Hand-over note, after the visit to the drive-unit supplier

The customer supplies drive units to several builders of remote-controlled rescue buoys. They want a tubular water-jet thruster that a builder bolts under the hull, one on each side. The buoy steers by running its two units at different speeds, so ours only has to push ahead, and run astern briefly to spit out weed.

They expect to take 300 a year. It is a middle-priced product: cost matters, but a dead unit during a rescue matters more.

What they need:
- At least 65 N of thrust with the buoy held still, from a 24 V battery at 720 W. The builder's speed controller sits in the dry hull and never lets more than 40 A through. They will fit whatever type we name. It takes 3.5 mm bullet plugs.
- Runs of half an hour at full power, in sea water with sand and weed. IP68.
- No more than 340 mm long, in a channel 90 mm wide and 90 mm deep below the hull's sealing face. No more than 1.1 kg.
- People in the water will grab it. A child's finger, 8.6 mm thick, must reach no moving part from either end. The intake must stand a 50 N sideways pull, and the outlet a 30 N push from behind.
- The motor must come out with hand tools.

The hulls exist already. At the front there is one hole for an M18 x 1.5 gland, sealed by a 24 x 2 O-ring and pulled up by a nut at 15 N m. It is the only way into the hull. The rear mount is two M3 bolts, 16 mm apart, running fore and aft. Its face is 99 mm behind the gland's centre, with the bolts 5.5 mm above the sealing face.

We'd build it as any small marine-equipment maker would: our own machining, welding, sheet-metal work and assembly, with outside firms for castings, mouldings, printed parts, pressings, coatings, windings and catalogue parts.

The designer's answer:

**How much water, how fast**

Thrust at standstill is water density times nozzle area times jet speed squared. My loss figures are estimates, so I aim for 75 N, not 65. A 44 mm nozzle has 1,520 mm², so the jet needs √(75 / 1.52) = 7.0 m/s. That is 10.7 l/s and 75 × 7.0 / 2 = 263 W in the water, out of 720 W from the battery.

A smaller nozzle would make a slimmer unit. At 32 mm, even 65 N needs 9.0 m/s and 292 W, which at the same overall efficiency is about 800 W of supply. A larger one is gentler on power, but at 50 mm (1,963 mm²) it is wider than the passage I can leave beside a motor, and then it isn't a nozzle any more. I take 44 mm.

**Where the motor lives**

The hull has one hole, and the wires need it, so the motor can't sit in the dry. That leaves a sealed motor in the water or a flooded one. A sealed can needs a rotating seal that sand wears at 6,500 rpm, and one leak ends the rescue. I let the water in. Brushes can't work there, so it is a brushless outer rotor with a stator sealed in epoxy and coated magnets, fed by a reversing 60 A sensorless three-phase controller in the hull through 3.5 mm bullet plugs. Water through the motor also carries its heat away.

The pod could stand behind the impeller, carried by the guide vanes. But the gland is at the front, and the wires would have to pass blades that clear the bore by 0.5 mm. So the order is scoop, pod, impeller, vanes, nozzle, and the wires leave the pod almost under the gland.

The channel is 90 mm wide. A tube of 72 mm outside with a 66 mm bore leaves room for the scoop round it. Beside a 44 mm pod that gives π/4 × (66² − 44²) = 1,901 mm², 1.25 times the nozzle. A 50 mm pod would leave 1,458 mm², less than the nozzle. The tightest place beside the pod is at its arms and the wires' fin, with about 1,650 mm².

**Torque from pump and motor**

The jet's own head is 25 kPa; with duct losses I allow 34 kPa. At 72% hydraulic efficiency the impeller takes 34,000 × 0.0107 / 0.72 = 505 W, or 0.74 N m at 6,500 rpm. I allow 0.15 N m for drag on the flooded rotor, which makes 0.9 N m. A 35 x 30 mm stator wound for 320 rpm per volt gives 0.03 N m per ampere: 0.9 N m at 30 A, which is the 720 W, and 1.2 N m at the 40 A limit. There is no gearbox, and no spare torque at the rated current either.

The impeller has four blades on a 40 mm hub, with a lead of 55 mm. At 6,500 rpm the helix advances 6.0 m/s, against 4.9 m/s of water through the annulus; the difference makes the pressure. It leaves swirl at about 25 degrees, and nine fixed vanes turn that straight.

The head over the whole bore pushes the impeller forward with about 120 N. The front bearing, 6 x 19 x 6, is fixed and takes thrust both ways; 120 N is 0.17 of its 700 N static rating, where 0.25 is allowed. The rear one, 6 x 15 x 5, floats 43 mm behind it. Both are sealed stainless bearings in a grease-packed tube. One 14 mm key joins rotor and impeller on a 6 mm shaft of 316. Even if the shaft carried the full 1.2 N m on the 4.8 mm left under the keyway, it would see 55 MPa. The 3.8 mm reliefs at the nuts govern: 1.5 N m pulls about 130 MPa there before twist, and annealed 316 yields at 205. The sum with twist must settle whether it takes harder bar.

**Sand in the motor**

Whatever gets in must get out. The rotor's ring overlaps the motor base with a slit of about 0.32 mm, and that is the only inlet. The magnets clear the stator by 0.55 mm, so a grain that passes the slit passes the magnets. Six 4 mm holes near the bell's wall, where grit is flung, let it leave ahead of the impeller. The magnet ring has to be magnetic, so it is 430 steel, painted with epoxy all over.

**Fingers and hands**

Seven bars at 9 mm pitch, 2.6 mm thick, leave 6.4 mm between them and 6.6 mm at the sides. A bar running the whole slanted mouth is about 110 mm long, and 50 N sideways would bend it to some 80 MPa, which breaks ASA. Three level ties cut the spans to about 28 mm, and the stress to between 20 MPa with held ends and 40 MPa with free ones.

At the outlet a guard ring halves the openings between the vanes. Square to the sloping walls they measure about 7.2 mm. A round pebble that passes the bars therefore passes the vanes.

**Making it, 300 times a year**

The tube is turned from thick 6061. A separate nozzle welded to thin tube would put a seam and its distortion just where the vanes must fit. Turning wastes metal but needs no tool. The boss and bracket are welded on first; bores, keyway and screw holes are finished afterwards, because welding pulls a thin wall out of round. Then the whole is anodised.

The scoop is the one large piece worth a mould. Its shape suits slides and a drawn core, and with the tool spread over several years I expect it to beat printing. The vane ring with guard and tail cone would need a mould with far too many moving parts, so it is printed in PA12, as are the nose cone and the magnet cage. The carrier, motor base, rotor base and impeller are turned and milled from 6061. The stator, bearings, magnets, key and fasteners are bought.

**Getting the wires out, and the motor**

Three 3.5 mm silicone leads are potted where they leave the motor base, turn up inside a hollow fin on the nose cone, and pass an EPDM bush in the boss. The bush is squeezed, not glued.

Vane ring, motor, nose cone and scoop load from the front. The vane ring slides to a shoulder and is screwed through the wall. The motor follows, impeller first, until its four-armed carrier meets a step in the bore. A dowel running in the tube's keyway lets it home in one position only. Four screws hold it; then come bush, nose cone, scoop and plugs. For service, with the unit off the hull, scoop and nose cone come off, the bush is pushed up and stretched over the plugs, and four screws free the motor. No bond is broken but the thread locker on the nose cone's screws.

**Checking against the note**

- Thrust of 65 N: 75 N by estimate, to be tested in a tank. With no torque in hand at 30 A, this is the first thing I want measured.
- 24 V, 720 W, 40 A: not shown. The estimate takes the full 720 W at 30 A; if the tank shows more, the impeller's lead must shrink.
- Half an hour at full power: to be tested.
- Astern for weed: to be tested. The bearing and both shaft nuts allow it. Blades and vanes are shaped for ahead, so it will push poorly.
- Size: met, at 305 of 340 mm long, 78 of 90 mm wide and 81 of 90 mm below the sealing face.
- Mass of 1.1 kg: about 0.9 kg by estimate, to be weighed.
- Finger of 8.6 mm: met, at 6.6 mm in front and about 7.2 mm behind.
- 50 N on the intake: not shown, with little in hand if the bar's ends give: 40 MPa against about 45 for ASA, before the notches at the ties. A moulding must be pulled; if it fails, the bars need a fourth tie.
- 30 N on the outlet: two M3 screws take 15 N each in shear; the printed vanes are to be tested.
- Hull mounts: met. The bracket matches at 99, 16 and 5.5 mm. The nut at 15 N m pulls about 4.2 kN, or 47 MPa on the boss's neck; 6061 softened by welding yields at about 105.
- IP68: to be tested, above all the bush and the potting.
- Motor out with hand tools: met.
- Middle price: not costed. The tube's turning and the scoop's mould will decide it.

Three weak spots stay open. The rotor runs 1 mm behind the carrier, and I estimate that 0.3 mm is left when every tolerance goes the wrong way; that chain must be worked out before release. The magnet ring lives only as long as its paint. The bearings rely on their rubber seals and grease in sandy water. For both, the customer must say what service interval the buoys can keep, and a sand run must outlast it.

design.py (build123d, millimetres) builds the pieces and their assembly, and ends with product, the parts list, where each made piece names the folder of its shop programs. Its other words: bodies: what moves as one, the first standing still; joins: how the copies of a body hold; joints: a tree, each at 0 in the pose drawn; cables: drawn only; order: each copy with the way it comes from, and how far; show: about six seconds of the product at work; stands: false if it is held, hung or bolted down; mounted: what a wall, door or bench holds; part_of: the larger machine; in_place: wound, tied or threaded where it sits; carries: the load of its use; yearly: how many are made in a year; spec: the ratings, loads, sizes and flows of such a product; drives: what moves each axis. Part 1 of 2:

FILE: design.py
"""Tubular water-jet thruster: a flooded brushless motor and an axial impeller in an aluminium tube with scoop and nozzle.

Sizes that end in _X are stations: millimetres aft of the joint between scoop and tube. Heights and radii count from the centre line.
Round pieces are built about z, which points aft in the thruster; their +y is its top.
"""

import functools
import math

from build123d import *


AXIS_Z = 40.5
EDGE = 0.3  # broken edges
LEAD_IN = 0.5  # chamfer of seats and spigots
M3, M3_CLEAR = 3, 3.4

# Tube
TUBE_D, TUBE_L = 72, 173
BORE_D, PUMP_D, STEP_X = 68, 66, 30.5  # both H7; the carrier stops on the step between them
GUIDE_ANGLE, GUIDE_W, GUIDE_TO = 315, 2.1, BORE_D / 2 - 0.05  # a keyway along the pump's bore clocks carrier and vane ring
RUN_OUT_L = 2  # the groove in which the keyway ends
CONE_FROM_X, CONE_TO_X = 130, 158
CONE_BLEND, LIP_BLEND = 25, 20
NOZZLE_D = 48
EXIT_D = 44
COLLAR_D, COLLAR_LAND, COLLAR_L = 76, 1, 2.3  # stops the scoop
SPIGOT_D, SPIGOT_L = 73, 12  # five turns of thread for the scoop's screws
INLET_CHAMFER, INLET_CHAMFER_L = 1, 3  # leads the motor and the water in
THROAT_D, SHOULDER_X = 63, 125  # the vane ring stops on this shoulder
THROAT_FROM_X = 135  # the inner cone starts here
SCREW_ANGLES = (45, 135, 225, 315)
SCOOP_SCREW_X, CARRIER_SCREW_X, VANE_SCREW_X = -5.5, 25.5, 113.5
VANE_SCREW_ANGLES = (90, 270)
BLEED_D, BLEED_X, BLEED_ANGLE = 2, 52.5, 110  # lets trapped air out
NOTCH_W, NOTCH_L = 2, 5  # in the spigot's top, clocks the scoop

# Countersunk screws, ISO 7046 M3
HEAD_D, SINK_D, HEAD_SUNK = 5.5, 6.5, 0.1  # the head is 1.65 high
RECESS_W, RECESS_ARM, RECESS_DEEP = 3.2, 0.8, 1.7
SCOOP_SCREW_L, CARRIER_SCREW_L, VANE_SCREW_L, LOWER_VANE_SCREW_L = 5, 8, 12, 8

# Boss: passes the leads through the host's hull, and is the front mount
BOSS_X = 18.5
FLANGE_D, FLANGE_TOP = 32, 40.5
GROOVE_IN_D, GROOVE_OUT_D, GROOVE_DEEP = 24, 29, 1.5  # for the host's O-ring 24 x 2
STEM_D, STEM_PITCH, STEM_TOP = 18, 1.5, 52.5  # M18 x 1.5; the host's nut takes 15 N m
RELIEF_D, RELIEF_FROM, RELIEF_TO, RELIEF_BEVEL = 16, 44, 46.5, 1
THREAD_DEEP, THREAD_ROOT_W, THREAD_ANGLE = 0.9, 0.3, 60
STEM_CHAMFER = 1
STEM_MOUTH_D, STEM_MOUTH_TO = 13.5, 49.5
BUSH_BORE, BUSH_BORE_TOP, BUSH_SEAT = 12, 48, 38
BEAD_GROOVE_D, BEAD_GROOVE_W = 13.4, 2  # keeps the lead bush on its seat
LEAD_HOLE_D, FUNNEL_TOP = 10.5, 37.2  # passes the plugs one by one, and opens downward at 45 degrees
TUBE_HOLE_D = 14  # clear of the funnel, though the boss is welded a little off its place
BOSS_BOTTOM = 32  # of the blank, under the saddle

# Bracket: the rear mount
UPRIGHT_X, UPRIGHT_T, UPRIGHT_TOP = 117.5, 3, 54
BRACKET_W, BRACKET_CORNER = 30, 3
FOOT_L, FOOT_T = 12, 3.5
MOUNT_PITCH, MOUNT_HIGH = 16, 46  # two holes for M3

# Welds: hand-laid TIG fillets; their overlapping dabs are all alike
BOSS_WELD_LEG, BOSS_WELD_DABS = 4, 22
FOOT_WELD_LEG, FOOT_WELD_DABS = 3, 5
DAB_R, DAB_SUNK = 1.15, 0.2  # of the leg

# Scoop: its section turns from the collar's circle into the outline of the slanted mouth
SCOOP_D, SCOOP_SECTIONS = 78, 6
MOUTH_X, MOUTH_ANGLE = -93.5, 31.5  # where the mouth's plane crosses the centre line, and its slope
MOUTH_OUTLINE = ((0, -40.5), (10.5, -39), (19.5, -34.5), (27.5, -28), (33.5, -20), (37.5, -10.5), (39, -1.5),
                 (37.5, 7), (34, 13.5), (28, 19), (20.5, 22.6), (10.5, 23.4), (0, 23.6))  # half width and height, from the lip to the roof
MOUTH_CHAMFER = 0.4
SCOOP_WALL, CORE_DRAFT, FIT_DRAFT = 2.5, 1, 0.5
SOCKET_D, SOCKET_L = SPIGOT_D + 0.15, SPIGOT_L + 0.5  # at its inner end
RIB_W, RIB_L = NOTCH_W - 0.4, 55  # enters the spigot's notch
BARS, BAR_PITCH, BAR_T, BAR_BACK_T, BAR_DEEP = 7, 9, 2.6, 1.8, 12  # keep out fingers, rope and what the vanes wouldn't pass
TIE_HEIGHTS, TIE_CHORD, TIE_T, TIE_BACK_T, TIE_NOSE = (-23, -8.5, 6), 14, 1.8, 1.2, 0.7  # level blades that brace the bars sideways

# Carrier
POD_D = 44
CARRIER_X, CARRIER_L = 8.5, 31.5
ARM_CHORD, ARM_T, ARM_ROOT = 22, 6.4, 2.5
ARM_TIP_D, ARM_PILOT_D, ARM_LEAD_IN = BORE_D - 0.05, PUMP_D - 0.05, 1  # the tips are stepped like the tube
ARM_THREAD_L, ARM_DRILL_L = 8, 10.5
GUIDE_PIN_X, GUIDE_PIN_TOP = 33, GUIDE_TO - 0.4  # a dowel in one arm runs in the tube's keyway; the longest that ISO 2338 allows clears its floor
POCKET_D, WEB_X, WEB_T, WEB_HOLE_D = 36, 26.5, 5, 16  # the web backs the front bearing's outer ring
DRAIN_D, DRAIN_X = 3, 22
BASE_SEAT_D = 38.8
MOTOR_PCD, MOTOR_SCREW_L = 25, 12
LEAD_R, LEAD_PITCH = 14.3, 4.4  # the leads leave the motor side by side at this height
LEAD_SLOT_W, LEAD_SLOT_FLOOR, LEAD_SLOT_CORNER = 14, 10.5, 3.5
DOWEL_D, DOWEL_L, DOWEL_R, DOWEL_ANGLE = 2, 6, 15.5, 205  # clocks the motor base
DOWEL_OUT, DOWEL_HOLE_D, DOWEL_HOLE_L, DOWEL_SEAT_L = 2.5, 2.1, 3, 4

# Nose cone
NOSE_TIP_R, NOSE_FLANK_R, NOSE_BAND, NOSE_WALL = 11, 30, 2, 2
NOSE_SPIGOT_D, NOSE_SPIGOT_L = POCKET_D - 0.4, 3
NOSE_SCREW_R, NOSE_SCREW_L, NOSE_SCREW_SEAT, NOSE_COUNTERBORE_D, NOSE_COLUMN_D = 13, 25, 2.5, 6.2, 10
FIN_X, FIN_END_X, FIN_W, FIN_WALL = 1.5, 29.5, LEAD_SLOT_W - 0.8, 1.4  # shields the leads where they cross the flow; it is open aft
FIN_FOOT, FIN_TOP_D = 19, BORE_D - 0.8

# Motor base and bearings
BASE_X = WEB_X + WEB_T
BASE_D, BASE_T = BASE_SEAT_D - 0.04, 11  # its rim stands in the rotor ring; their slit is the cooling water's only inlet
BEARING_BORE = 6
FRONT_BEARING_D, FRONT_BEARING_W, FRONT_RACE_D = 19, 6, 10.2  # 626-2RS: takes the thrust both ways
BEARING_D, BEARING_W, BEARING_RACE_D = 15, 5, 8.9  # 696-2RS: floats
FRONT_SEAT_D, BEARING_SEAT_D = FRONT_BEARING_D - 0.005, BEARING_D + 0.01  # K7 and H7
BEARING_FLOAT = 0.5  # room beside the rear bearing, and beside the front bearing's seal
BEARING_TUBE_END_X, BEARING_TUBE_BORE = 80, 12.5  # packed with marine grease
STATOR_SHOULDER_D = 20.5
BASE_SLOT_L, BASE_SLOT_W, POT_L = 15.5, 7, 9  # the leads are potted in this slot

# Stator 3530, twelve teeth
STACK_X, STACK_L = 48, 30
STATOR_D, STATOR_BORE, YOKE_D = 35, 18, 21.6
TEETH, TOOTH_W, SHOE_T, SLOT_MOUTH = 12, 3, 1.1, 1.6
STATOR_SEAT_D = STATOR_BORE - 0.06  # room for the bond
COIL_FROM_R, COIL_TO_R, COIL_IN_T, COIL_OUT_T, END_TURN = 11, 15.6, 1.2, 2.4, 3.5
LEAD_RING_X, LEAD_RING_T = 43.5, 2.5  # potted star point and lead joints

# Rotor
RING_GAP = 1  # running gap to the carrier, toward which the thrust pushes the bell
RING_X, RING_BORE = CARRIER_X + CARRIER_L + RING_GAP, 39.5  # the wall carries the magnets' flux at 1.4 T
MAGNETS, MAGNET_T, MAGNET_GAP = 14, 1.6, 1.6  # the gap to the stator is wider than the inlet slit, so that what gets in gets through
BOND, PAINT = 0.05, 0.05
MAGNET_BACK_R = RING_BORE / 2 - PAINT - BOND
MAGNET_POT_X = 45.5  # epoxy fills the bell from here to the cage, flush with the magnets
CAGE_PLAY, CAGE_T, CAGE_FINGER_L = 0.15, 1.3, 10  # its bore stays further from the stator than the magnets do
ROTOR_BASE_X, ROTOR_BASE_L = 82.5, 7.5
RING_SEAT_D, RING_SEAT_L = RING_BORE - 2 * PAINT - 0.06, 4  # room for the bond
HUB_BORE = BEARING_BORE  # of rotor base and impeller, H7
ROTOR_PAD_D, ROTOR_PAD_L = 14, 2  # keeps the impeller off the flushing holes
FLUSH_HOLES, FLUSH_D, FLUSH_R = 6, 4, 16.5  # level with the bell's wall, to which the grit is flung

# Shaft
SHAFT_X, SHAFT_END_X = 22.5, 111
RACE_SHOULDER_D, SPACER_D, SPACER_BORE = 8.6, 8, 6.1  # collar and spacer touch the inner rings only
SPACER_X = BASE_X + FRONT_BEARING_W
SPACER_L = BEARING_TUBE_END_X - BEARING_W - SPACER_X
SHAFT_D = BEARING_BORE - 0.02  # ground; bearings and hubs slide on
NUT_D, NUT_PITCH, NUT_RELIEF_D, NUT_RELIEF_L, WASHER_T = 5, 0.8, 3.8, 1.6, 1
KEY_W, KEY_L, KEY_X, KEY_DEEP, KEY_HUB_DEEP = 2, 14, 90.5, 1.2, 1  # DIN 6885 A 2 x 2 x 14, through both hubs

# Impeller
IMPELLER_X, IMPELLER_L, IMPELLER_RIM_L = ROTOR_BASE_X + ROTOR_BASE_L, 19.5, 15
IMPELLER_D, HUB_D, HUB_END_D = PUMP_D - 1, 40, 39
BLADES, BLADE_LEAD = 4, 55  # right-handed; 75 N of thrust at the motor's rated torque and loaded speed
BLADE_T, BLADE_END_T, BLADE_FILLET = 1.8, 0.2, 3  # along the axis; the pressure face is a true helix, and the back is arched
BLADE_START, BLADE_SECTIONS = 0.5, 7
BLADE_GAP, BLADE_GAP_R = 6, HUB_D / 2 - 0.3  # the slot between two blades, and the radius at which it ends
NUT_POCKET_D, NUT_SEAT_X = 30, 102

# Vane ring with tail cone
VANE_RING_X = 108.5
RIM_D, RIM_NOSE_T, RIM_TAPER_L = PUMP_D - 0.4, 0.9, 6
RIM_KEY_W, RIM_KEY_L, RIM_KEY_TOP = GUIDE_W - 0.4, 12, GUIDE_TO - 0.4  # runs in the tube's keyway
VANES = 9
VANE_ANGLE, VANE_X, VANE_END_X = 26, 116, 143  # the angle is the swirl's, at the inlet edge
VANE_THICKNESS = (1, 1.8, 2, 1.9, 1.6, 1)  # at even steps from the inlet edge
VANE_TIP_GAP = 0.6  # to the nozzle's cone
GUARD_X, GUARD_T = 136, 1.2  # a ring halves the vanes' outlets, so that a child's finger of 8.6 mm can't enter
TAIL_X, TAIL_TAPER_X, TAIL_END_X, TAIL_BLEND, TAIL_TIP_D, TAIL_WALL = 112, 124, 162, 40, 5, 2.5
LUG_D, LUG_L, LUG_TOP = 7.6, 5.2, RIM_D / 2 - EDGE
INSERT_D, INSERT_L = 4, 4

# Leads
LEAD_D = 3.5  # 14 AWG silicone
LEAD_BEND, LEAD_LEAN = 11, 20  # they begin their forward bend in the boss's mouth
BUSH_D, BUSH_L, BUSH_HOLE_D = BUSH_BORE + 0.5, BUSH_BORE_TOP - BUSH_SEAT, LEAD_D - 0.3  # as moulded: squeezed by a fifth between bore and leads
BEAD_D, BEAD_L = BEAD_GROOVE_D - 0.1, BEAD_GROOVE_W - 0.2
SKIRT_D, SKIRT_L = LEAD_HOLE_D - 0.1, BUSH_SEAT - BORE_D / 2
BUSH_HOLE_R, BUSH_HOLE_ANGLES = 2.7, (300, 180, 60)  # phases U, V, W
PLUG_D, PLUG_L, CUP_D, CUP_L, SLEEVE_D, SLEEVE_L = 3.5, 7, 4.4, 5, 5.2, 12  # 3.5 mm bullet
LEAD_ARCHES = (((17, -1.5, 57), (12.5, -0.5, 64), (1, 6, 73), (-15, 18, 77), (-35, 31, 69), (-57, 45, 48), (-72, 55, 27)),
               ((12.5, 0.5, 56), (7, 2, 61.5), (-4.5, 6, 64.5), (-20, 18, 62), (-38, 37, 45), (-50, 47, 30)),
               ((15.5, 4, 57), (10.5, 7, 60.5), (-1, 12.5, 61), (-16, 20, 57), (-37, 33, 43), (-49, 41, 31)))  # station, side and height
LEAD_DROPS = (((-80, 67, 0), (-72, 81, -26)), ((-60, 58, 0), (-54, 68, -26)), ((-57, 49, 2), (-50, 56, -25)))
LEAD_TAILS = (((-38, 92), (30, 90), (100, 80), (140, 65)), ((-24, 76), (40, 74)), ((-20, 61), (40, 58)))
PLUG_PLACES = ((159, 36, -67), (112, 60, -15), (104, 47, -12))  # station, side and heading

UP = (Align.CENTER, Align.CENTER, Align.MIN)
DOWN = (Align.CENTER, Align.CENTER, Align.MAX)


def polar(radius, angle):
    return radius * math.cos(math.radians(angle)), radius * math.sin(math.radians(angle))


def half_section(*corners):
    """Half section of a round piece, through corners (radius, z); "C" or "R" and a size after a corner chamfer or round it."""
    with BuildSketch(Plane.XZ) as section:
        Polygon(*[corner[:2] for corner in corners], align=None)
        for radius, z, kind, size in (corner for corner in corners if len(corner) == 4):
            vertex = section.vertices().sort_by_distance((radius, z))[0]
            (chamfer if kind == "C" else fillet)(vertex, size)
    return section.sketch


def radial(z, angle, radius):
    """A place on a round piece's side, with its own z pointing outward."""
    return Rot(0, 0, angle) * Pos(radius, 0, z) * Rot(0, 90, 0)


def countersunk(depth):
    CounterSinkHole(M3_CLEAR / 2, SINK_D / 2, depth, counter_sink_angle=90)


# ---------------------------------------------------------------- duct


def tube_section():
    return half_section(
        (BORE_D / 2 + INLET_CHAMFER, -SPIGOT_L), (SPIGOT_D / 2, -SPIGOT_L, "C", LEAD_IN), (SPIGOT_D / 2, 0),
        (COLLAR_D / 2, 0), (COLLAR_D / 2, COLLAR_LAND), (TUBE_D / 2, COLLAR_L),
        (TUBE_D / 2, CONE_FROM_X, "R", CONE_BLEND), (NOZZLE_D / 2, CONE_TO_X, "R", LIP_BLEND),
        (NOZZLE_D / 2, TUBE_L, "C", EDGE), (EXIT_D / 2, TUBE_L, "C", EDGE),
        (EXIT_D / 2, CONE_TO_X, "R", LIP_BLEND), (THROAT_D / 2, THROAT_FROM_X, "R", CONE_BLEND),
        (THROAT_D / 2, SHOULDER_X), (PUMP_D / 2, SHOULDER_X), (PUMP_D / 2, STEP_X, "C", EDGE), (BORE_D / 2, STEP_X),
        (BORE_D / 2, INLET_CHAMFER_L - SPIGOT_L))


TUBE_COUNTERSINKS = [*((CARRIER_SCREW_X, angle) for angle in SCREW_ANGLES), (VANE_SCREW_X, VANE_SCREW_ANGLES[1])]


def make_tube():
    with BuildPart() as tube:
        revolve(tube_section(), Axis.Z)
        with Locations((0, 0, SHOULDER_X)):
            Cylinder(BORE_D / 2, RUN_OUT_L, align=DOWN, mode=Mode.SUBTRACT)
        with BuildSketch():
            Rectangle(GUIDE_TO, GUIDE_W, rotation=GUIDE_ANGLE, align=(Align.MIN, Align.CENTER))
        extrude(amount=SHOULDER_X - RUN_OUT_L / 2, mode=Mode.SUBTRACT)
        through = TUBE_D - BORE_D
        with Locations([radial(z, angle, TUBE_D / 2) for z, angle in TUBE_COUNTERSINKS]):
            countersunk(through)
        with Locations([radial(SCOOP_SCREW_X, angle, SPIGOT_D / 2) for angle in SCREW_ANGLES]):
            Cylinder(M3 / 2, through, align=DOWN, mode=Mode.SUBTRACT)
        for z, angle, d in ((BOSS_X, 90, TUBE_HOLE_D), (VANE_SCREW_X, VANE_SCREW_ANGLES[0], M3_CLEAR), (BLEED_X, BLEED_ANGLE, BLEED_D)):
            with Locations(radial(z, angle, TUBE_D / 2)):
                Cylinder(d / 2, through, align=DOWN, mode=Mode.SUBTRACT)
        with BuildSketch(radial(-SPIGOT_L, 90, SPIGOT_D / 2)):
            SlotOverall(2 * NOTCH_L, NOTCH_W)
        extrude(amount=-through, mode=Mode.SUBTRACT)
    return tube.part


def boss_section():
    floor = FLANGE_TOP - GROOVE_DEEP
    return half_section(
        (LEAD_HOLE_D / 2 + FUNNEL_TOP - BOSS_BOTTOM, BOSS_BOTTOM), (FLANGE_D / 2, BOSS_BOTTOM), (FLANGE_D / 2, FLANGE_TOP, "C", EDGE),
        (GROOVE_OUT_D / 2, FLANGE_TOP), (GROOVE_OUT_D / 2, floor), (GROOVE_IN_D / 2, floor), (GROOVE_IN_D / 2, FLANGE_TOP),
        (STEM_D / 2, FLANGE_TOP), (STEM_D / 2, RELIEF_FROM - RELIEF_BEVEL), (RELIEF_D / 2, RELIEF_FROM), (RELIEF_D / 2, RELIEF_TO), (STEM_D / 2, RELIEF_TO),
        (STEM_D / 2, STEM_TOP, "C", STEM_CHAMFER), (STEM_MOUTH_D / 2, STEM_TOP, "C", EDGE), (STEM_MOUTH_D / 2, STEM_MOUTH_TO),
        (BUSH_BORE / 2, BUSH_BORE_TOP), (BUSH_BORE / 2, BUSH_SEAT), (LEAD_HOLE_D / 2, BUSH_SEAT), (LEAD_HOLE_D / 2, FUNNEL_TOP))


def make_boss():
    """Upright, with its origin on the tube's centre line."""
    root, crest = STEM_D / 2 - THREAD_DEEP, STEM_D / 2 + 0.05
    mouth = THREAD_ROOT_W + 2 * (crest - root) * math.tan(math.radians(THREAD_ANGLE / 2))
    with BuildPart() as groove:
        with BuildLine() as turn:
            Helix(STEM_PITCH, STEM_PITCH, root)
        sweep(half_section((root, -THREAD_ROOT_W / 2), (crest, -mouth / 2), (crest, mouth / 2), (root, THREAD_ROOT_W / 2)), turn.line, is_frenet=True)
    with BuildPart() as boss:
        revolve(boss_section(), Axis.Z)
        with Locations((0, 0, BUSH_SEAT)):
            Cylinder(BEAD_GROOVE_D / 2, BEAD_GROOVE_W, align=UP, mode=Mode.SUBTRACT)
        for k in range(round((STEM_TOP - RELIEF_TO) / STEM_PITCH) + 2):
            with Locations((0, 0, STEM_TOP - k * STEM_PITCH)):
                add(groove.part, mode=Mode.SUBTRACT)  # one turn of the thread
        Cylinder(TUBE_D / 2, 2 * FLANGE_D, rotation=(0, 90, 0), mode=Mode.SUBTRACT)  # saddle
    return boss.part


def make_bracket():
    """Its origin lies on the tube's centre line, in the upright's front face."""
    with BuildPart() as bracket:
        with BuildSketch() as upright:
            Rectangle(BRACKET_W, UPRIGHT_TOP, align=(Align.CENTER, Align.MIN))
            fillet(upright.vertices().group_by(Axis.Y)[-1], BRACKET_CORNER)
            Circle(TUBE_D / 2, mode=Mode.SUBTRACT)
            with Locations((-MOUNT_PITCH / 2, MOUNT_HIGH), (MOUNT_PITCH / 2, MOUNT_HIGH)):
                Circle(M3_CLEAR / 2, mode=Mode.SUBTRACT)
        extrude(amount=UPRIGHT_T)
        with BuildSketch():
            Rectangle(BRACKET_W, UPRIGHT_TOP, align=(Align.CENTER, Align.MIN))
            Circle(TUBE_D / 2 + FOOT_T, mode=Mode.INTERSECT)
            Circle(TUBE_D / 2, mode=Mode.SUBTRACT)
        extrude(amount=-FOOT_L)
        with Locations(radial(VANE_SCREW_X - UPRIGHT_X, 90, TUBE_D / 2 + FOOT_T)):
            countersunk(2 * FOOT_T)
    return bracket.part


def weld_dab(corner, outward, leg):
    """One dab of filler in the corner between the tube, which lies along x, and a wall that faces outward."""
    face = outward + Vector(0, corner.Y, corner.Z).normalized()
    return Plane(corner - face * DAB_SUNK * leg, -face, face.cross(outward).cross(face)) * Solid.make_sphere(DAB_R * leg)


def make_boss_weld():
    """The filler round the boss's flange; it narrows where the tube's collar is near."""
    with BuildPart() as bead:
        for k in range(BOSS_WELD_DABS):
            x, y = polar(FLANGE_D / 2, 360 * k / BOSS_WELD_DABS)
            corner = Vector(x, y, math.sqrt((TUBE_D / 2) ** 2 - y**2))
            add(weld_dab(corner, Vector(x, y).normalized(), min(BOSS_WELD_LEG, BOSS_X + x - EDGE)))
        Cylinder(FLANGE_D / 2, STEM_TOP, align=UP, mode=Mode.SUBTRACT)
        tube = half_section((0, 0), (COLLAR_D / 2, 0), (COLLAR_D / 2, COLLAR_LAND), (TUBE_D / 2, COLLAR_L), (TUBE_D / 2, BLEED_X), (0, BLEED_X))
        revolve(Plane.YZ.offset(-BOSS_X) * tube, Axis.X, mode=Mode.SUBTRACT)
    return bead.part


def make_foot_weld():
    """The filler along one side of the bracket's foot; its origin lies on the centre line, under the middle of the bracket."""
    length, side = FOOT_L + UPRIGHT_T, BRACKET_W / 2
    with BuildPart() as bead:
        for k in range(FOOT_WELD_DABS):
            corner = Vector(length * ((k + 0.5) / FOOT_WELD_DABS - 0.5), side, math.sqrt((TUBE_D / 2) ** 2 - side**2))
            add(weld_dab(corner, Vector(0, 1, 0), FOOT_WELD_LEG))
        Box(length, BRACKET_W, UPRIGHT_TOP, align=UP, mode=Mode.SUBTRACT)
        Cylinder(TUBE_D / 2, 2 * length, rotation=(0, 90, 0), mode=Mode.SUBTRACT)
    return bead.part


MOUTH = Plane((MOUTH_X, 0, 0), (0, 1, 0), (math.sin(math.radians(MOUTH_ANGLE)), 0, math.cos(math.radians(MOUTH_ANGLE))))


def mouth_station(high):
    return MOUTH_X - high / math.tan(math.radians(MOUTH_ANGLE))


TIE_NOSES = [(mouth_station(high + TIE_T / 2 - TIE_NOSE), high) for high in TIE_HEIGHTS]


def scoop_sections(depth):
    """Sections of the scoop's skin (depth 0), of its inside (1) or between them, on planes that fan from the collar to the mouth."""
    outline = [Vector(0, y, z) for y, z in MOUTH_OUTLINE] + [Vector(0, -y, z) for y, z in MOUTH_OUTLINE[-2:0:-1]]
    sections = []
    for reach in (k / (SCOOP_SECTIONS - 1) for k in range(SCOOP_SECTIONS)):
        station_of = lambda point: reach * mouth_station(point.Z)
        change, points = reach**2, []  # the wall leaves the collar along the axis
        for k, on_mouth in enumerate(outline):
            on_collar = Vector(0, *polar(SCOOP_D / 2 - depth * SCOOP_WALL, 360 * k / len(outline) - 90))
            inward = Vector(1, 0, 0).cross(outline[(k + 1) % len(outline)] - outline[k - 1]).normalized()
            spot = on_collar * (1 - change) + (on_mouth + inward * depth * SCOOP_WALL) * change
            if depth == 1:  # the inside narrows all round toward the mouth, so that the core draws
                spot *= min(1, (on_collar.length + station_of(spot) * math.tan(math.radians(CORE_DRAFT))) / spot.length)
            points.append(spot + Vector(station_of(spot), 0, 0))
        sections.append(Face(Wire(Edge.make_spline(points, periodic=True, parameters=list(range(len(points) + 1))))))
    return sections


@functools.cache
def scoop_skin():
    with BuildPart() as skin:
        loft(scoop_sections(0))
        chamfer(skin.edges().sort_by(SortBy.LENGTH)[-1], MOUTH_CHAMFER)
    return skin.part


@functools.cache
def scoop_room():
    """The water's way and the socket, less the bars, their ties and the rib."""
    with BuildPart() as room:
        loft(scoop_sections(1))
        with BuildSketch(Plane(MOUTH.origin, MOUTH.x_dir, -MOUTH.y_dir)) as bars:
            with GridLocations(BAR_PITCH, 0, BARS, 1):
                Polygon((-BAR_T / 2, 0), (BAR_T / 2, 0), (BAR_BACK_T / 2, BAR_DEEP), (-BAR_BACK_T / 2, BAR_DEEP), align=None)
            fillet(bars.vertices().group_by(Axis.Y)[-1], BAR_BACK_T * 0.45)
        extrude(amount=-MOUTH_X, both=True, mode=Mode.SUBTRACT)
        with BuildSketch(Plane.XZ) as ties:
            with Locations(TIE_NOSES):
                Polygon((0, TIE_T / 2), (0, -TIE_T / 2), (TIE_CHORD, -TIE_BACK_T / 2), (TIE_CHORD, TIE_BACK_T / 2), align=None)
            fillet([corner for blade in ties.faces() for corner in blade.vertices().group_by(Axis.X)[-1]], TIE_BACK_T * 0.45)
        extrude(amount=SCOOP_D, both=True, mode=Mode.SUBTRACT)
        mouth_r = SOCKET_D / 2 + SOCKET_L * math.tan(math.radians(FIT_DRAFT))
        socket = half_section((0, -SOCKET_L), (SOCKET_D / 2, -SOCKET_L), (mouth_r, -EDGE), (mouth_r + EDGE, 0), (0, 0))
        revolve(Plane.YZ * socket, Axis.X)
        with BuildSketch(Plane.YZ.offset(NOTCH_L - SPIGOT_L - NOTCH_W / 2 - EDGE)):
            with Locations((0, BORE_D / 2 + INLET_CHAMFER)):
                Rectangle(RIB_W, SCOOP_WALL, align=(Align.CENTER, Align.MIN))
        extrude(amount=-RIB_L, taper=-FIT_DRAFT, mode=Mode.SUBTRACT)
    return room.part


def make_scoop():
    """Along x, with its origin in the middle of the joint."""
    with BuildPart() as scoop:
        add(scoop_skin())
        add(scoop_room(), mode=Mode.SUBTRACT)
        with Locations([Plane.YZ.location * radial(SCOOP_SCREW_X, angle, SCOOP_D / 2) for angle in SCREW_ANGLES]):
            countersunk(2 * SCOOP_WALL)
    return scoop.part


def guard_radius(x):
    """Midway between the tail cone and the nozzle's cone."""
    tail = HUB_END_D + (TAIL_TIP_D - HUB_END_D) * (x - TAIL_TAPER_X) / (TAIL_END_X - TAIL_TAPER_X)
    nozzle = THROAT_D + (EXIT_D - THROAT_D) * (x - THROAT_FROM_X) / (CONE_TO_X - THROAT_FROM_X)
    return (tail + nozzle) / 4


def make_vane_ring():
    rim_l, bend, tail, taper, end, inlet, outlet, screw = (
        x - VANE_RING_X for x in (SHOULDER_X, THROAT_FROM_X, TAIL_X, TAIL_TAPER_X, TAIL_END_X, VANE_X, VANE_END_X, VANE_SCREW_X))
    hub, room, tip = HUB_END_D / 2, HUB_END_D / 2 - TAIL_WALL, THROAT_D / 2 - VANE_TIP_GAP
    lean = (outlet - inlet) * math.tan(math.radians(VANE_ANGLE)) / 3  # of the inlet edge, into the swirl
    steps = len(VANE_THICKNESS) - 1
    camber = [(lean * (1 - (1 - k / steps) ** 3), inlet + (outlet - inlet) * k / steps, thick / 2) for k, thick in enumerate(VANE_THICKNESS)]
    with BuildPart() as vane:
        with BuildSketch(Plane.XZ, Plane.XZ.offset(-BORE_D / 2)):
            with BuildLine():
                back, front = (Spline([(x + side * half, z) for x, z, half in camber]) for side in (1, -1))
                Line(back @ 0, front @ 0)
                Line(back @ 1, front @ 1)
            make_face()
        loft()
        in_rim, in_hub = THROAT_D / 2 + RIM_NOSE_T / 2, hub - TAIL_WALL / 2
        span = half_section((in_hub, tail), (in_rim, tail), (in_rim, rim_l - 1), (tip, rim_l + 1), (tip, bend, "R", CONE_BLEND),
                            (EXIT_D / 2 - VANE_TIP_GAP, CONE_TO_X - VANE_RING_X), (TAIL_TIP_D / 2 - TAIL_WALL / 2, end), (in_hub, taper, "R", TAIL_BLEND))
        revolve(span, Axis.Z, mode=Mode.INTERSECT)
    with BuildPart() as ring:
        revolve(half_section((RIM_D / 2 - RIM_NOSE_T, 0), (RIM_D / 2, 0), (RIM_D / 2, rim_l, "C", LEAD_IN), (THROAT_D / 2, rim_l), (THROAT_D / 2, RIM_TAPER_L)), Axis.Z)
        revolve(half_section((room, tail), (hub, tail), (hub, taper, "R", TAIL_BLEND), (TAIL_TIP_D / 2, end, "R", TAIL_TIP_D / 2), (0, end),
                             (0, end - 3 * TAIL_WALL), (TAIL_TIP_D / 2, end - 3 * TAIL_WALL), (room, taper, "R", TAIL_BLEND)), Axis.Z)
        with PolarLocations(0, VANES):
            add(vane.part)
        fore, aft, guard = guard_radius(GUARD_X), guard_radius(VANE_END_X), GUARD_X - VANE_RING_X
        revolve(half_section((fore - GUARD_T / 2, guard, "R", EDGE), (fore + GUARD_T / 2, guard, "R", EDGE), (aft + GUARD_T / 2, outlet), (aft - GUARD_T / 2, outlet)), Axis.Z)
        with BuildSketch(radial(rim_l / 2, GUIDE_ANGLE, RIM_KEY_TOP)):
            SlotOverall(RIM_KEY_L, RIM_KEY_W)
        extrude(amount=LUG_TOP - RIM_KEY_TOP)
        with Locations([radial(screw, angle, LUG_TOP) for angle in VANE_SCREW_ANGLES]):
            Cylinder(LUG_D / 2, LUG_L, align=DOWN)
        with Locations([radial(screw, angle, RIM_D / 2) for angle in VANE_SCREW_ANGLES]):
            Cylinder(INSERT_D / 2, LUG_L + 1, align=DOWN, mode=Mode.SUBTRACT)
    return ring.part


# ---------------------------------------------------------------- motor pod


def carrier_hub_section():
    web, back = WEB_X - CARRIER_X, BASE_X - CARRIER_X
    return half_section(
        (POCKET_D / 2, 0, "C", LEAD_IN), (POD_D / 2, 0, "C", EDGE), (POD_D / 2, CARRIER_L, "C", EDGE), (BASE_SEAT_D / 2, CARRIER_L, "C", LEAD_IN),
        (BASE_SEAT_D / 2, back), (WEB_HOLE_D / 2, back), (WEB_HOLE_D / 2, web), (POCKET_D / 2, web))


def carrier_blank_section():
    """The hub with the disc that the arms are cut from."""
    middle, step, disc = CARRIER_SCREW_X - CARRIER_X, STEP_X - CARRIER_X, ARM_CHORD / 2 + EDGE
    return half_section(
        (0, 0), (POD_D / 2, 0, "C", EDGE), (POD_D / 2, middle - disc, "R", ARM_ROOT), (ARM_TIP_D / 2, middle - disc), (ARM_TIP_D / 2, step, "C", EDGE),
        (ARM_PILOT_D / 2, step), (ARM_PILOT_D / 2, middle + disc, "C", ARM_LEAD_IN), (POD_D / 2, middle + disc, "R", ARM_ROOT), (POD_D / 2, CARRIER_L, "C", EDGE), (0, CARRIER_L))


def make_carrier():
    middle = CARRIER_SCREW_X - CARRIER_X
    with BuildPart() as carrier:
        Cylinder(POD_D / 2, CARRIER_L, align=UP)
        for angle in SCREW_ANGLES:
            with BuildSketch(radial(middle, angle, POD_D / 4)):
                Ellipse(ARM_CHORD / 2, ARM_T / 2)
            extrude(amount=BORE_D / 2)
        fillet([e for e in carrier.edges().filter_by(GeomType.BSPLINE)], ARM_ROOT)
        revolve(carrier_blank_section(), Axis.Z, mode=Mode.INTERSECT)
        with BuildPart(mode=Mode.SUBTRACT):
            Cylinder(POD_D / 2 - EDGE, CARRIER_L, align=UP)
            revolve(carrier_hub_section(), Axis.Z, mode=Mode.SUBTRACT)
        with Locations([radial(middle, angle, ARM_TIP_D / 2) for angle in SCREW_ANGLES]):
            Cylinder(M3 / 2, ARM_THREAD_L, align=DOWN, mode=Mode.SUBTRACT)
        with Locations(radial(GUIDE_PIN_X - CARRIER_X, GUIDE_ANGLE, GUIDE_PIN_TOP)):
            Cylinder(DOWEL_D / 2, DOWEL_L, align=DOWN, mode=Mode.SUBTRACT)
        with Locations(radial(DRAIN_X - CARRIER_X, 270, POD_D / 2)):
            Cylinder(DRAIN_D / 2, POD_D - POCKET_D, align=DOWN, mode=Mode.SUBTRACT)
        with BuildSketch():
            with Locations((0, LEAD_SLOT_FLOOR)):
                RectangleRounded(LEAD_SLOT_W, POD_D / 2, LEAD_SLOT_CORNER, align=(Align.CENTER, Align.MIN))
            with Locations([polar(MOTOR_PCD / 2, angle) for angle in SCREW_ANGLES]):
                Circle(M3_CLEAR / 2)
            with Locations((-NOSE_SCREW_R, 0), (NOSE_SCREW_R, 0)):
                Circle(M3 / 2)
        extrude(amount=BASE_X - CARRIER_X + LEAD_IN, mode=Mode.SUBTRACT)
        with Locations((*polar(DOWEL_R, DOWEL_ANGLE), BASE_X - CARRIER_X)):
            Cylinder(DOWEL_HOLE_D / 2, DOWEL_HOLE_L, align=DOWN, mode=Mode.SUBTRACT)
    return carrier.part


def nose_section(wall):
    """An ogive of two arcs with its spigot, or the room inside them; z = 0 is the face that sits on the carrier."""
    flank_centre = Vector(POD_D / 2 - NOSE_FLANK_R, -NOSE_BAND)
    tip_centre = Vector(0, -NOSE_BAND - math.sqrt((NOSE_FLANK_R - NOSE_TIP_R) ** 2 - flank_centre.X**2))
    tip, meet = tip_centre - Vector(0, NOSE_TIP_R - wall), flank_centre + (tip_centre - flank_centre).normalized() * (NOSE_FLANK_R - wall)
    rim, spigot = POD_D / 2 - wall, NOSE_SPIGOT_D / 2 - wall
    if wall:
        back = ((spigot, -NOSE_BAND), (spigot, NOSE_SPIGOT_L))
    else:
        back = ((rim, 0), (spigot, 0), (spigot, NOSE_SPIGOT_L - LEAD_IN), (spigot - LEAD_IN, NOSE_SPIGOT_L))
    with BuildSketch(Plane.XZ) as section:
        with BuildLine():
            RadiusArc(tip, meet, wall - NOSE_TIP_R)
            RadiusArc(meet, (rim, -NOSE_BAND), wall - NOSE_FLANK_R)
            Polyline((rim, -NOSE_BAND), *back, (0, NOSE_SPIGOT_L), tip)
        make_face()
    return section.sketch


def make_nose_cone():
    screws = [(side * NOSE_SCREW_R, 0, -NOSE_SCREW_SEAT) for side in (-1, 1)]
    leads, opening = BOSS_X - CARRIER_X, FIN_W - 2 * FIN_WALL
    with BuildPart() as nose:
        with BuildSketch(Plane.XZ.offset(-FIN_FOOT)):
            with Locations((0, leads)):
                Ellipse(FIN_W / 2, BOSS_X - FIN_X)
                Rectangle(FIN_W, FIN_END_X - BOSS_X, align=(Align.CENTER, Align.MIN))
                Circle(opening / 2, mode=Mode.SUBTRACT)
                Rectangle(opening, FIN_END_X, align=(Align.CENTER, Align.MIN), mode=Mode.SUBTRACT)
        extrude(amount=-BORE_D / 2)
        Cylinder(FIN_TOP_D / 2, 2 * FIN_END_X, mode=Mode.INTERSECT)
        revolve(nose_section(0), Axis.Z)
        with BuildPart(mode=Mode.SUBTRACT):
            revolve(nose_section(NOSE_WALL), Axis.Z)
            with Locations(screws):
                Cylinder(NOSE_COLUMN_D / 2, 2 * NOSE_FLANK_R, mode=Mode.SUBTRACT)
        with Locations(screws):
            Cylinder(NOSE_COUNTERBORE_D / 2, NOSE_FLANK_R, align=DOWN, mode=Mode.SUBTRACT)
            Cylinder(M3_CLEAR / 2, NOSE_SCREW_SEAT + NOSE_SPIGOT_L, align=UP, mode=Mode.SUBTRACT)
    return nose.part


def motor_base_section():
    stack, end = STACK_X - BASE_X, BEARING_TUBE_END_X - BASE_X
    front, rear = FRONT_BEARING_W + BEARING_FLOAT, end - BEARING_W - BEARING_FLOAT
    return half_section(
        (FRONT_SEAT_D / 2, 0, "C", EDGE), (BASE_D / 2, 0, "C", LEAD_IN), (BASE_D / 2, BASE_T, "C", EDGE), (STATOR_SHOULDER_D / 2, BASE_T),
        (STATOR_SHOULDER_D / 2, stack), (STATOR_SEAT_D / 2, stack), (STATOR_SEAT_D / 2, end, "C", LEAD_IN), (BEARING_SEAT_D / 2, end, "C", EDGE),
        (BEARING_SEAT_D / 2, rear), (BEARING_TUBE_BORE / 2, rear), (BEARING_TUBE_BORE / 2, front),
        (WEB_HOLE_D / 2, front), (WEB_HOLE_D / 2, FRONT_BEARING_W), (FRONT_SEAT_D / 2, FRONT_BEARING_W))


def make_motor_base():
    with BuildPart() as base:
        revolve(motor_base_section(), Axis.Z)
        with BuildSketch():
            with Locations([polar(MOTOR_PCD / 2, angle) for angle in SCREW_ANGLES]):
                Circle(M3 / 2)
            with Locations((0, LEAD_R)):
                SlotOverall(BASE_SLOT_L, BASE_SLOT_W)
        extrude(amount=BASE_T, mode=Mode.SUBTRACT)
        with Locations(polar(DOWEL_R, DOWEL_ANGLE)):
            Cylinder(DOWEL_D / 2, DOWEL_SEAT_L, align=UP, mode=Mode.SUBTRACT)
    return base.part


def make_stator_core():
    with BuildPart() as core:
        with BuildSketch():
            Circle(STATOR_D / 2)
            Circle(STATOR_D / 2 - SHOE_T, mode=Mode.SUBTRACT)
            with PolarLocations(STATOR_D / 2, TEETH, start_angle=180 / TEETH):
                Rectangle(3 * SHOE_T, SLOT_MOUTH, mode=Mode.SUBTRACT)
            with PolarLocations(0, TEETH):
                Rectangle((STATOR_D - SHOE_T) / 2, TOOTH_W, align=(Align.MIN, Align.CENTER))
            Circle(YOKE_D / 2)
            Circle(STATOR_BORE / 2, mode=Mode.SUBTRACT)
        extrude(amount=STACK_L)
    return core.part


def make_winding():
    """A coil on each tooth; z = 0 is the core's front face."""
    with BuildPart() as coil:
        for radius, thick in ((COIL_FROM_R, COIL_IN_T), (COIL_TO_R, COIL_OUT_T)):
            with BuildSketch(radial(STACK_L / 2, 0, radius)):
                RectangleRounded(STACK_L + 2 * END_TURN, TOOTH_W + 2 * thick, thick + 1)
        loft()
        with Locations((0, 0, STACK_L / 2)):
            Box(STATOR_D, TOOTH_W, STACK_L, mode=Mode.SUBTRACT)
    with BuildPart() as winding:
        with PolarLocations(0, TEETH):
            add(coil.part)
        front = LEAD_RING_X - STACK_X
        inner, outer = COIL_FROM_R - EDGE, STATOR_D / 2 - LEAD_IN
        revolve(half_section((inner, front), (outer, front, "R", 1), (outer, front + LEAD_RING_T, "R", 1), (inner, front + LEAD_RING_T)), Axis.Z)
        with BuildSketch(Plane.XY.offset(BASE_X + POT_L - STACK_X)):
            with Locations((0, LEAD_R)):
                SlotOverall(BASE_SLOT_L - EDGE, BASE_SLOT_W - EDGE)  # the leads' cast outlet shuts the base's slot and clocks the stator
        extrude(amount=LEAD_RING_X + 1 - BASE_X - POT_L)
    return winding.part


def make_bearing_inner_ring(race_d, width):
    with BuildPart() as ring:
        Cylinder(race_d / 2, width, align=UP)
        Hole(BEARING_BORE / 2)
    return ring.part


def make_bearing_outer_ring(d, race_d, width):
    with BuildPart() as ring:
        Cylinder(d / 2, width, align=UP)
        chamfer(ring.edges().filter_by(GeomType.CIRCLE), EDGE)
        Hole(race_d / 2 + BOND)
    return ring.part


# ---------------------------------------------------------------- rotor


SHAFT_STEPS = [x - SHAFT_X for x in (BASE_X - WASHER_T / 2, BEARING_TUBE_END_X, ROTOR_BASE_X, NUT_SEAT_X + WASHER_T / 2, SHAFT_END_X)]


def shaft_section():
    front_thread, collar, hubs, thread, end = SHAFT_STEPS
    seat, journal, relief = SHAFT_D / 2, front_thread + NUT_RELIEF_L, thread - NUT_RELIEF_L
    return half_section(
        (0, 0), (NUT_D / 2, 0, "C", LEAD_IN), (NUT_D / 2, front_thread), (NUT_RELIEF_D / 2, front_thread), (NUT_RELIEF_D / 2, journal), (seat, journal, "C", EDGE),
        (seat, collar), (RACE_SHOULDER_D / 2, collar), (RACE_SHOULDER_D / 2, hubs), (seat, hubs), (seat, relief, "C", EDGE),
        (NUT_RELIEF_D / 2, relief), (NUT_RELIEF_D / 2, thread), (NUT_D / 2, thread), (NUT_D / 2, end, "C", LEAD_IN), (0, end))


def hub_keyway():
    Rectangle(HUB_BORE / 2 + KEY_HUB_DEEP, KEY_W, align=(Align.MIN, Align.CENTER))


def make_shaft():
    with BuildPart() as shaft:
        revolve(shaft_section(), Axis.Z)
        with BuildSketch(radial(KEY_X - SHAFT_X, 0, HUB_BORE / 2 - KEY_DEEP)):
            SlotOverall(KEY_L, KEY_W)
        extrude(amount=KEY_W, mode=Mode.SUBTRACT)
    return shaft.part


def make_bearing_spacer():
    with BuildPart() as spacer:
        revolve(half_section((SPACER_BORE / 2, 0, "C", EDGE), (SPACER_D / 2, 0), (SPACER_D / 2, SPACER_L), (SPACER_BORE / 2, SPACER_L, "C", EDGE)), Axis.Z)
    return spacer.part


def fairing_radius(x):
    """Behind the magnets the bell tapers to the impeller's hub, so gently that the flow follows it."""
    return (HUB_D + (POD_D - HUB_D) * (IMPELLER_X - x) / (IMPELLER_X - STACK_X - STACK_L)) / 2


def rotor_base_section():
    back = ROTOR_BASE_L - ROTOR_PAD_L
    return half_section(
        (HUB_BORE / 2, 0, "C", EDGE), (RING_SEAT_D / 2, 0, "C", LEAD_IN), (RING_SEAT_D / 2, RING_SEAT_L), (fairing_radius(ROTOR_BASE_X + RING_SEAT_L), RING_SEAT_L),
        (fairing_radius(ROTOR_BASE_X + back), back), (ROTOR_PAD_D / 2, back), (ROTOR_PAD_D / 2, ROTOR_BASE_L), (HUB_BORE / 2, ROTOR_BASE_L))


def make_rotor_base():
    with BuildPart() as base:
        revolve(rotor_base_section(), Axis.Z)
        with PolarLocations(FLUSH_R, FLUSH_HOLES):
            Hole(FLUSH_D / 2)  # the cooling water and its grit leave here
        with BuildSketch():
            hub_keyway()
        extrude(amount=ROTOR_BASE_L, mode=Mode.SUBTRACT)
    return base.part


def rotor_ring_section():
    length = ROTOR_BASE_X + RING_SEAT_L - RING_X
    return half_section((RING_BORE / 2, 0, "C", EDGE), (POD_D / 2, 0, "C", EDGE), (POD_D / 2, STACK_X + STACK_L - RING_X),
                        (fairing_radius(RING_X + length), length), (RING_BORE / 2, length, "C", EDGE))


def make_rotor_ring():
    with BuildPart() as ring:
        revolve(rotor_ring_section(), Axis.Z)
    return ring.part

def make_magnet_cage():
    """Its fingers space the magnets, and its rim sets them level with the stator; z = 0 is their front end."""
    outer = RING_BORE / 2 - CAGE_PLAY
    with BuildPart() as cage:
        with Locations((0, 0, ROTOR_BASE_X - STACK_X)):
            Cylinder(outer, ROTOR_BASE_X - STACK_X - STACK_L + CAGE_FINGER_L, align=DOWN)
        Hole(outer - CAGE_T)
        with BuildSketch():
            Circle(POD_D / 2)
            with PolarLocations(outer, MAGNETS, start_angle=180 / MAGNETS):
                Rectangle(2 * POD_D / MAGNETS, MAGNET_GAP - 2 * CAGE_PLAY, mode=Mode.SUBTRACT)
        extrude(amount=STACK_L, mode=Mode.SUBTRACT)
    return cage.part


def magnet_sector():
    with Locations((MAGNET_GAP / 2 / math.sin(math.pi / MAGNETS), 0)):
        Polygon((0, 0), polar(POD_D / 2, -180 / MAGNETS), polar(POD_D / 2, 180 / MAGNETS), align=None)


def make_magnet():
    with BuildPart() as magnet:
        with BuildSketch():
            magnet_sector()
            Circle(MAGNET_BACK_R, mode=Mode.INTERSECT)
            Circle(MAGNET_BACK_R - MAGNET_T, mode=Mode.SUBTRACT)
        extrude(amount=STACK_L)
    return magnet.part


def make_magnet_potting():
    """Cast round a plug, before and between the magnets; z = 0 is their front end."""
    front, back, inner, outer = MAGNET_POT_X - STACK_X, STACK_L - CAGE_FINGER_L, MAGNET_BACK_R - MAGNET_T, RING_BORE / 2
    with BuildPart() as potting:
        revolve(half_section((inner, front, "C", 1), (outer, front), (outer, back), (inner, back)), Axis.Z)
        with BuildSketch():
            with PolarLocations(0, MAGNETS):
                magnet_sector()
        extrude(amount=STACK_L, mode=Mode.SUBTRACT)
    return potting.part


def impeller_blank_section():
    seat = NUT_SEAT_X - IMPELLER_X
    return half_section(
        (HUB_BORE / 2, 0, "C", EDGE), (IMPELLER_D / 2, 0), (IMPELLER_D / 2, IMPELLER_RIM_L), (HUB_END_D / 2, IMPELLER_RIM_L),
        (HUB_END_D / 2, IMPELLER_L, "C", EDGE), (NUT_POCKET_D / 2, IMPELLER_L, "C", EDGE), (NUT_POCKET_D / 2, seat), (HUB_BORE / 2, seat))


def blade_faces(angle):
    """Heights of a blade's back and of its pressure face, at that angle from the middle of the slot before it."""
    share = angle * BLADES / 360
    face = BLADE_START + BLADE_LEAD * angle / 360
    return face - BLADE_END_T - (BLADE_T - BLADE_END_T) * 4 * share * (1 - share), face


def blade_section(angle):
    """Through a blade, in a plane through the axis."""
    hub, tip, foot = HUB_D / 2 - 0.04, IMPELLER_D / 2 + 1, BLADE_FILLET + 0.1  # the root fillet runs out just under the hub's face
    back, face = blade_faces(angle)
    return Rot(0, 0, angle) * half_section((hub - 1, back - foot), (hub, back - foot), (hub, back, "R", BLADE_FILLET), (tip, back),
                                           (tip, face), (hub, face, "R", BLADE_FILLET), (hub, face + foot), (hub - 1, face + foot))


def make_impeller():
    sections = [blade_section(360 / BLADES * k / (BLADE_SECTIONS - 1)) for k in range(BLADE_SECTIONS)]
    with BuildPart() as blade:
        loft(sections)
    with BuildPart() as impeller:
        Cylinder(HUB_D / 2, IMPELLER_L, align=UP)
        with PolarLocations(0, BLADES):
            add(blade.part)
        revolve(impeller_blank_section(), Axis.Z, mode=Mode.INTERSECT)
        with BuildSketch():
            with PolarLocations(BLADE_GAP_R + IMPELLER_D / 4, BLADES):
                SlotOverall(IMPELLER_D / 2, BLADE_GAP)
            hub_keyway()
        extrude(amount=IMPELLER_L, mode=Mode.SUBTRACT)
    return impeller.part


def make_key():
    with BuildPart() as key:
        with BuildSketch():
            SlotOverall(KEY_L, KEY_W)
        extrude(amount=KEY_W)
        chamfer(key.edges().group_by(Axis.Z)[0] + key.edges().group_by(Axis.Z)[-1], 0.2)
    return key.part


# ---------------------------------------------------------------- leads and fasteners


def make_lead_bush():
    """A grommet that seals the three leads in the boss; it is pushed out for service, and stretches over the plugs."""
    with BuildPart() as bush:
        revolve(half_section((0, -SKIRT_L), (SKIRT_D / 2, -SKIRT_L, "R", EDGE), (SKIRT_D / 2, 0), (BEAD_D / 2, 0, "C", 1), (BEAD_D / 2, BEAD_L),
                             (BUSH_D / 2, BEAD_L), (BUSH_D / 2, BUSH_L, "R", LEAD_IN), (0, BUSH_L)), Axis.Z)
        with Locations([polar(BUSH_HOLE_R, angle) for angle in BUSH_HOLE_ANGLES]):
            Hole(BUSH_HOLE_D / 2)
    return bush.part


def make_potting():
    """Poured round the leads in the motor base's slot, on to the winding's outlet."""
    with BuildPart() as potting:
        with BuildSketch():
            SlotOverall(BASE_SLOT_L, BASE_SLOT_W)
            with GridLocations(LEAD_PITCH, 0, 3, 1):
                Circle(LEAD_D / 2, mode=Mode.SUBTRACT)
        extrude(amount=POT_L)
    return potting.part


def make_plug():
    """z = 0 is the mouth of its solder cup."""
    with BuildPart() as plug:
        revolve(half_section((1.2, 0), (CUP_D / 2, 0), (CUP_D / 2, CUP_L), (PLUG_D / 2, CUP_L), (PLUG_D / 2, CUP_L + PLUG_L, "R", 1),
                             (0, CUP_L + PLUG_L), (0, CUP_L - 1), (1.2, CUP_L - 1)), Axis.Z)
        with Locations((0, 0, CUP_L + PLUG_L)):
            Box(PLUG_D, 0.4, PLUG_L - 1.5, align=DOWN, mode=Mode.SUBTRACT)  # spring slit
    return plug.part


def make_plug_sleeve():
    """Heat-shrink over the solder cup and the lead's end."""
    back = CUP_L - SLEEVE_L
    with BuildPart() as sleeve:
        revolve(half_section((LEAD_D / 2, back), (CUP_D / 2, back), (CUP_D / 2, -2), (SLEEVE_D / 2, 0), (SLEEVE_D / 2, CUP_L),
                             (CUP_D / 2, CUP_L), (CUP_D / 2, 0), (LEAD_D / 2, -2)), Axis.Z)
    return sleeve.part


def make_countersunk_screw(length):
    """z = 0 is the top of the head."""
    rim, cone = (SINK_D - HEAD_D) / 2 - HEAD_SUNK, (SINK_D - M3) / 2 - HEAD_SUNK
    with BuildPart() as recess:
        Cone(RECESS_ARM / 2, RECESS_W / 2, RECESS_DEEP, align=DOWN)
        with BuildSketch():
            Rectangle(RECESS_W, RECESS_ARM)
            Rectangle(RECESS_ARM, RECESS_W)
            Circle(RECESS_ARM)
        extrude(amount=-RECESS_DEEP, mode=Mode.INTERSECT)
    with BuildPart() as screw:
        revolve(half_section((0, -length), (M3 / 2, -length, "C", EDGE), (M3 / 2, -cone), (HEAD_D / 2, -rim), (HEAD_D / 2, 0), (0, 0)), Axis.Z)
        add(recess.part, mode=Mode.SUBTRACT)
    return screw.part


def make_cap_screw(length):
    """ISO 4762 M3; z = 0 is the face under the head."""
    with BuildPart() as screw:
        revolve(half_section((0, -length), (M3 / 2, -length, "C", EDGE), (M3 / 2, 0), (HEAD_D / 2, 0), (HEAD_D / 2, M3, "C", EDGE), (0, M3)), Axis.Z)
        with BuildSketch(Plane.XY.offset(M3)):
            RegularPolygon(2.5 / 2, 6, major_radius=False)
        extrude(amount=-1.6, mode=Mode.SUBTRACT)
    return screw.part


def make_insert():
    with BuildPart() as insert:
        Cylinder(INSERT_D / 2, INSERT_L, align=DOWN)
        Hole(M3 / 2)
    return insert.part


def make_dowel():
    """ISO 2338."""
    with BuildPart() as pin:
        Cylinder(DOWEL_D / 2, DOWEL_L, align=UP)
        chamfer(pin.edges().filter_by(GeomType.CIRCLE), 0.2)
    return pin.part


def make_washer():
    """ISO 7089 M5."""
    with BuildPart() as washer:
        Cylinder(5, WASHER_T, align=UP)
        Hole(5.3 / 2)
    return washer.part


def make_lock_nut():
    """ISO 7040 M5."""
    with BuildPart() as nut:
        with BuildSketch():
            RegularPolygon(8 / 2, 6, major_radius=False)
        extrude(amount=4.7)
        revolve(half_section((0, 0), (4, 0), (4.7, 0.5), (4.7, 4.2), (4, 4.7), (0, 4.7)), Axis.Z, mode=Mode.INTERSECT)
        with Locations((0, 0, 4.7)):
            Cone(3.75, 3.2, 1.5, align=UP)
        Hole(NUT_D / 2)
    return nut.part


# ---------------------------------------------------------------- assembly


def station(x, turn=0):
    """On the centre line, with z pointing aft."""
    return Pos(x, 0, AXIS_Z) * Plane.YZ.location * Rot(0, 0, turn)


def on_top(high):
    """On the boss's axis."""
    return Pos(BOSS_X, 0, AXIS_Z + high)


def on_floor(x, y, heading):
    """A plug's place, with z along its pin."""
    return Pos(x, y, SLEEVE_D / 2) * Rot(0, 0, heading) * Rot(0, 90, 0)


def lead_way(phase):
    forward, up = [-1, 0, 0], [0, 0, 1]
    dx, y = polar(BUSH_HOLE_R, BUSH_HOLE_ANGLES[phase])
    x, side, bush_top = BOSS_X + dx, (phase - 1) * LEAD_PITCH, BUSH_SEAT + BUSH_L
    rise, lean = polar(1, LEAD_LEAN)
    plug_x, plug_y, heading = PLUG_PLACES[phase]
    along, plug_high = [*polar(1, heading), 0], SLEEVE_D / 2 - AXIS_Z
    inside = [((BASE_X + POT_L, side, LEAD_R), forward), ((x + LEAD_BEND, side, LEAD_R), forward),
              ((x, y, LEAD_R + LEAD_BEND), up), ((x, y, BUSH_SEAT), up), ((x, y, bush_top), up),
              ((x - LEAD_BEND * (1 - rise), y, bush_top + LEAD_BEND * lean), [-lean, 0, rise])]
    end = [((plug_x - along[0] * SLEEVE_L, plug_y - along[1] * SLEEVE_L, plug_high), along), ((plug_x, plug_y, plug_high), along)]
    tail = [(*point, LEAD_D / 2 + EDGE - AXIS_Z) for point in LEAD_TAILS[phase]]
    free = [Vector(p) for p in (inside[-1][0], *LEAD_ARCHES[phase], *LEAD_DROPS[phase], *tail, end[0][0])]
    outside = [(tuple(b), list(((b - a).normalized() + (c - b).normalized() if b.Z > plug_high else Vector(c.X - a.X, c.Y - a.Y)).normalized()))
               for a, b, c in zip(free, free[1:], free[2:])]
    return [["duct", [px, py, pz + AXIS_Z], way] for (px, py, pz), way in inside + outside + end]


FORWARD = Rot(180, 0, 0)

if __name__ == "__main__":
    magnet, insert, dowel, washer, lock_nut = make_magnet(), make_insert(), make_dowel(), make_washer(), make_lock_nut()
    plug, sleeve, foot_weld = make_plug(), make_plug_sleeve(), make_foot_weld()
    scoop_screw, carrier_screw = make_countersunk_screw(SCOOP_SCREW_L), make_countersunk_screw(CARRIER_SCREW_L)
    motor_screw, nose_screw = make_cap_screw(MOTOR_SCREW_L), make_cap_screw(NOSE_SCREW_L)
    nut_seats = (station(NUT_SEAT_X), station(BASE_X) * FORWARD)
    assembly = Compound(children=[
        station(0) * make_tube(),  # Tube-1
        on_top(0) * make_boss(),  # Boss-1
        station(UPRIGHT_X) * make_bracket(),  # Bracket-1
        on_top(0) * make_boss_weld(),  # Boss weld-1
        *[Pos(UPRIGHT_X + (UPRIGHT_T - FOOT_L) / 2, 0, AXIS_Z) * Rot(0, 0, turn) * foot_weld for turn in (0, 180)],  # Foot weld
        Location((0, 0, AXIS_Z)) * make_scoop(),  # Scoop-1
        station(VANE_RING_X) * make_vane_ring(),  # Vane ring-1
        *[station(0) * radial(VANE_SCREW_X, angle, RIM_D / 2) * insert for angle in VANE_SCREW_ANGLES],  # Insert
        station(CARRIER_X) * make_carrier(),  # Carrier-1
        station(CARRIER_X) * make_nose_cone(),  # Nose cone-1
        station(BASE_X) * make_motor_base(),  # Motor base-1
        station(BASE_X - DOWEL_OUT, DOWEL_ANGLE) * Pos(DOWEL_R, 0) * dowel,  # Dowel-1
        station(0) * radial(GUIDE_PIN_X, GUIDE_ANGLE, GUIDE_PIN_TOP - DOWEL_L) * dowel,  # Dowel-2
        station(STACK_X) * make_stator_core(),  # Stator core-1
        station(STACK_X) * make_winding(),  # Winding-1
        station(BASE_X) * make_bearing_outer_ring(FRONT_BEARING_D, FRONT_RACE_D, FRONT_BEARING_W),  # Front bearing outer ring-1
        station(BASE_X) * make_bearing_inner_ring(FRONT_RACE_D, FRONT_BEARING_W),  # Front bearing inner ring-1
        station(SPACER_X + SPACER_L) * make_bearing_outer_ring(BEARING_D, BEARING_RACE_D, BEARING_W),  # Bearing outer ring-1
        station(SPACER_X + SPACER_L) * make_bearing_inner_ring(BEARING_RACE_D, BEARING_W),  # Bearing inner ring-1
        station(SHAFT_X) * make_shaft(),  # Shaft-1
        station(SPACER_X) * make_bearing_spacer(),  # Bearing spacer-1
        station(ROTOR_BASE_X) * make_rotor_base(),  # Rotor base-1
        station(RING_X) * make_rotor_ring(),  # Rotor ring-1
        station(STACK_X) * make_magnet_cage(),  # Magnet cage-1
        *[station(STACK_X, 360 * k / MAGNETS) * magnet for k in range(MAGNETS)],  # Magnet
        station(STACK_X) * make_magnet_potting(),  # Magnet potting-1
        station(IMPELLER_X) * make_impeller(),  # Impeller-1
        station(0) * radial(KEY_X, 0, HUB_BORE / 2 - KEY_DEEP) * make_key(),  # Key-1
        *[seat * washer for seat in nut_seats],  # Washer
        *[seat * Pos(0, 0, WASHER_T) * lock_nut for seat in nut_seats],  # Lock nut
        on_top(BUSH_SEAT) * make_lead_bush(),  # Lead bush-1
        station(BASE_X) * Pos(0, LEAD_R) * make_potting(),  # Potting-1
        *[station(0) * radial(SCOOP_SCREW_X, angle, SCOOP_D / 2 - HEAD_SUNK) * scoop_screw for angle in SCREW_ANGLES],  # Scoop screw
        *[station(0) * radial(CARRIER_SCREW_X, angle, TUBE_D / 2 - HEAD_SUNK) * carrier_screw for angle in SCREW_ANGLES],  # Carrier screw
